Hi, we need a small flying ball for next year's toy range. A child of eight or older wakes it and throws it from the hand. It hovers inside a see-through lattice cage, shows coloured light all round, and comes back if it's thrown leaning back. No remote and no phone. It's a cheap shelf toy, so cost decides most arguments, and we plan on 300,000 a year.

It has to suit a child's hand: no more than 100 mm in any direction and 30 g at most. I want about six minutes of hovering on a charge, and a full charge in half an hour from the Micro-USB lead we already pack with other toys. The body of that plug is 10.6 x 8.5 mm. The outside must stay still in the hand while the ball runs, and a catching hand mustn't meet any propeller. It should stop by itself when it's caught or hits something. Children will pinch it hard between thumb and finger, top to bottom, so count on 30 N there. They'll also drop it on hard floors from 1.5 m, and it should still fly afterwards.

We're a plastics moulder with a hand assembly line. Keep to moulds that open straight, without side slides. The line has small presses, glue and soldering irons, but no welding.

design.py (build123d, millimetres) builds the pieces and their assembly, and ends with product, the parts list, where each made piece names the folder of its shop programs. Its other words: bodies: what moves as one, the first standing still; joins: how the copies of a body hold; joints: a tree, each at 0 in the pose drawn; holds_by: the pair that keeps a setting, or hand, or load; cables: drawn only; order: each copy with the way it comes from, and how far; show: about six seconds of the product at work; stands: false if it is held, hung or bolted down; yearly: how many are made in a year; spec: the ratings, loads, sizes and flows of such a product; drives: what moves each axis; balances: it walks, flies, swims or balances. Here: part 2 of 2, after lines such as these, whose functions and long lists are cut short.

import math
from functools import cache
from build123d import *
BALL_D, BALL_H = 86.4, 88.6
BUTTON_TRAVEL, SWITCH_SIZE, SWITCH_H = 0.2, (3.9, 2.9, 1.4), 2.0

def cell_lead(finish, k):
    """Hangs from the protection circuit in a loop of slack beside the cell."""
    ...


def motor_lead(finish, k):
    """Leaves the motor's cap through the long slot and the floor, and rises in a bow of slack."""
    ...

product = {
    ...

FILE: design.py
    # Rails and what they feed:
    # Cell, 3.7 V, 6 A at most: two 28 AWG leads from its protection circuit to the three-pin plug; it feeds the motor, the lamps and the regulator.
    # Thermistor: the plug's third lead. The charger itself stops outside 5 to 44 C; in flight the controller reads it and stops the motor at 60 C.
    # USB, 5 V, 0.5 A: the socket feeds the charger on the control board, which fills the 3C cell in about 25 minutes, and a divider that tells the controller of it.
    # Logic, 3.0 V, 10 mA: the regulator feeds the controller and the accelerometer on the control board.
    # Motor, 1.9 A hovering, 2.25 A in a climb: two 28 AWG leads to the two-pin plug, switched by a transistor (5 A, 20 A in pulses) with flyback diode and shunt.
    # By the shunt the controller holds a start to 5.3 A, and cuts the motor after 0.2 s over 2.5 A.
    # Lamp arc, 3.7 V, 60 mA: four soldered pads in the control board's slot, one common plus and a return for each colour to its own transistor.
    # The button switches the ball on and off at rest; the accelerometer starts and stops the motor. The firmware is no part of this design
    "cables": [
        *[motor_lead(colour, k) for k, colour in enumerate(("red plastic", "blue plastic"))],
        *[cell_lead(colour, k) for k, colour in enumerate(("red plastic", "white plastic", "black plastic"))],
    ],
    "order": [
        {"group": "board", "steps": [
            {"put": ["Control board-1"]},
            {"put": ["USB socket-1", "Cell socket-1", "Motor socket-1"], "from": [0, 0, 1], "travel": 10},
            {"put": ["Switch-1", "Button-1"], "from": [0, 0, 1], "travel": 10},
            {"put": ["Cell pad-2"], "from": [0, 0, -1], "travel": 10}]},
        {"group": "cover", "steps": [
            {"put": ["Core cover-1"]},
            {"put": ["Top pin-1"], "from": [0, 0, 1], "travel": 10}]},
        {"group": "drive", "steps": [
            {"put": ["Motor-1", "Motor shaft-1"]},
            {"put": ["Propeller-1"], "from": [0, 0, -1], "travel": 15}]},
        {"group": "lamps", "steps": [
            {"put": ["Lamp carrier-1"]},
            {"put": ["Lamp arc-1"], "from": [0, -1, 0], "travel": 10}]},
        {"group": "core", "steps": [
            {"put": ["Core frame-1"]},
            {"put": ["Thrust plate-2"], "from": [0, 0, -1], "travel": 20},
            {"put": ["@drive"], "from": [0, 0, -1], "travel": 25},
            {"put": ["Cell pad-1"], "from": [0, 0, 1], "travel": 30},
            {"put": ["Cell-1"], "from": [0, 0, 1], "travel": 30},
            {"put": ["@board"], "from": [0, 0, 1], "travel": 15},
            {"put": ["@lamps"], "path": [[0, 0, 5.5], [30, 0, 0]]},
            {"put": ["Motor plug-1", "Cell plug-1"], "from": [0, 0, 1], "travel": 8},
            {"put": ["Button cap-1"], "from": [0, 0, 1], "travel": 10},
            {"put": ["@cover"], "from": [0, 0, 1], "travel": 15},
            {"put": ["Cover screw-1", "Cover screw-2"], "from": [0, 0, 1], "travel": 15}]},
        {"group": "column", "steps": [
            {"put": ["Pivot bush-1"]},
            {"put": ["Thrust ball-1"], "from": [0, 0, 1], "travel": 10}]},
        {"group": "top", "steps": [
            {"put": ["Upper cage-1"]},
            {"put": ["Thrust plate-1"], "from": [0, 0, -1], "travel": 50}]},
        {"put": ["Lower cage-1"]},
        {"put": ["@column"], "from": [0, 0, 1], "travel": 50},
        {"put": ["@core"], "from": [0, 0, 1], "travel": 50},
        {"put": ["@top"], "from": [0, 0, 1], "travel": 55},
    ],
    "show": [
        {"move": {"button": BUTTON_TRAVEL}, "seconds": 0.4},
        {"move": {"button": 0}, "light": True, "seconds": 0.4},
        {"move": {"core spin": 120, "propeller": 660}, "seconds": 1.2, "steady": True},
        {"move": {"core spin": 1440, "propeller": 7920}, "seconds": 4, "steady": True},
    ],
    # The load is a firm pinch from pole to pole, which reaches the top pin through the upper hub
    "spec": {"size": [BALL_D, BALL_D, BALL_H], "grams": 26.5, "volts": 3.7, "watts": 6.4, "run_hours": 0.104,
             "loads": [{"on": "Top pin-1", "newtons": 30, "way": [0, 0, -1]}]},
}
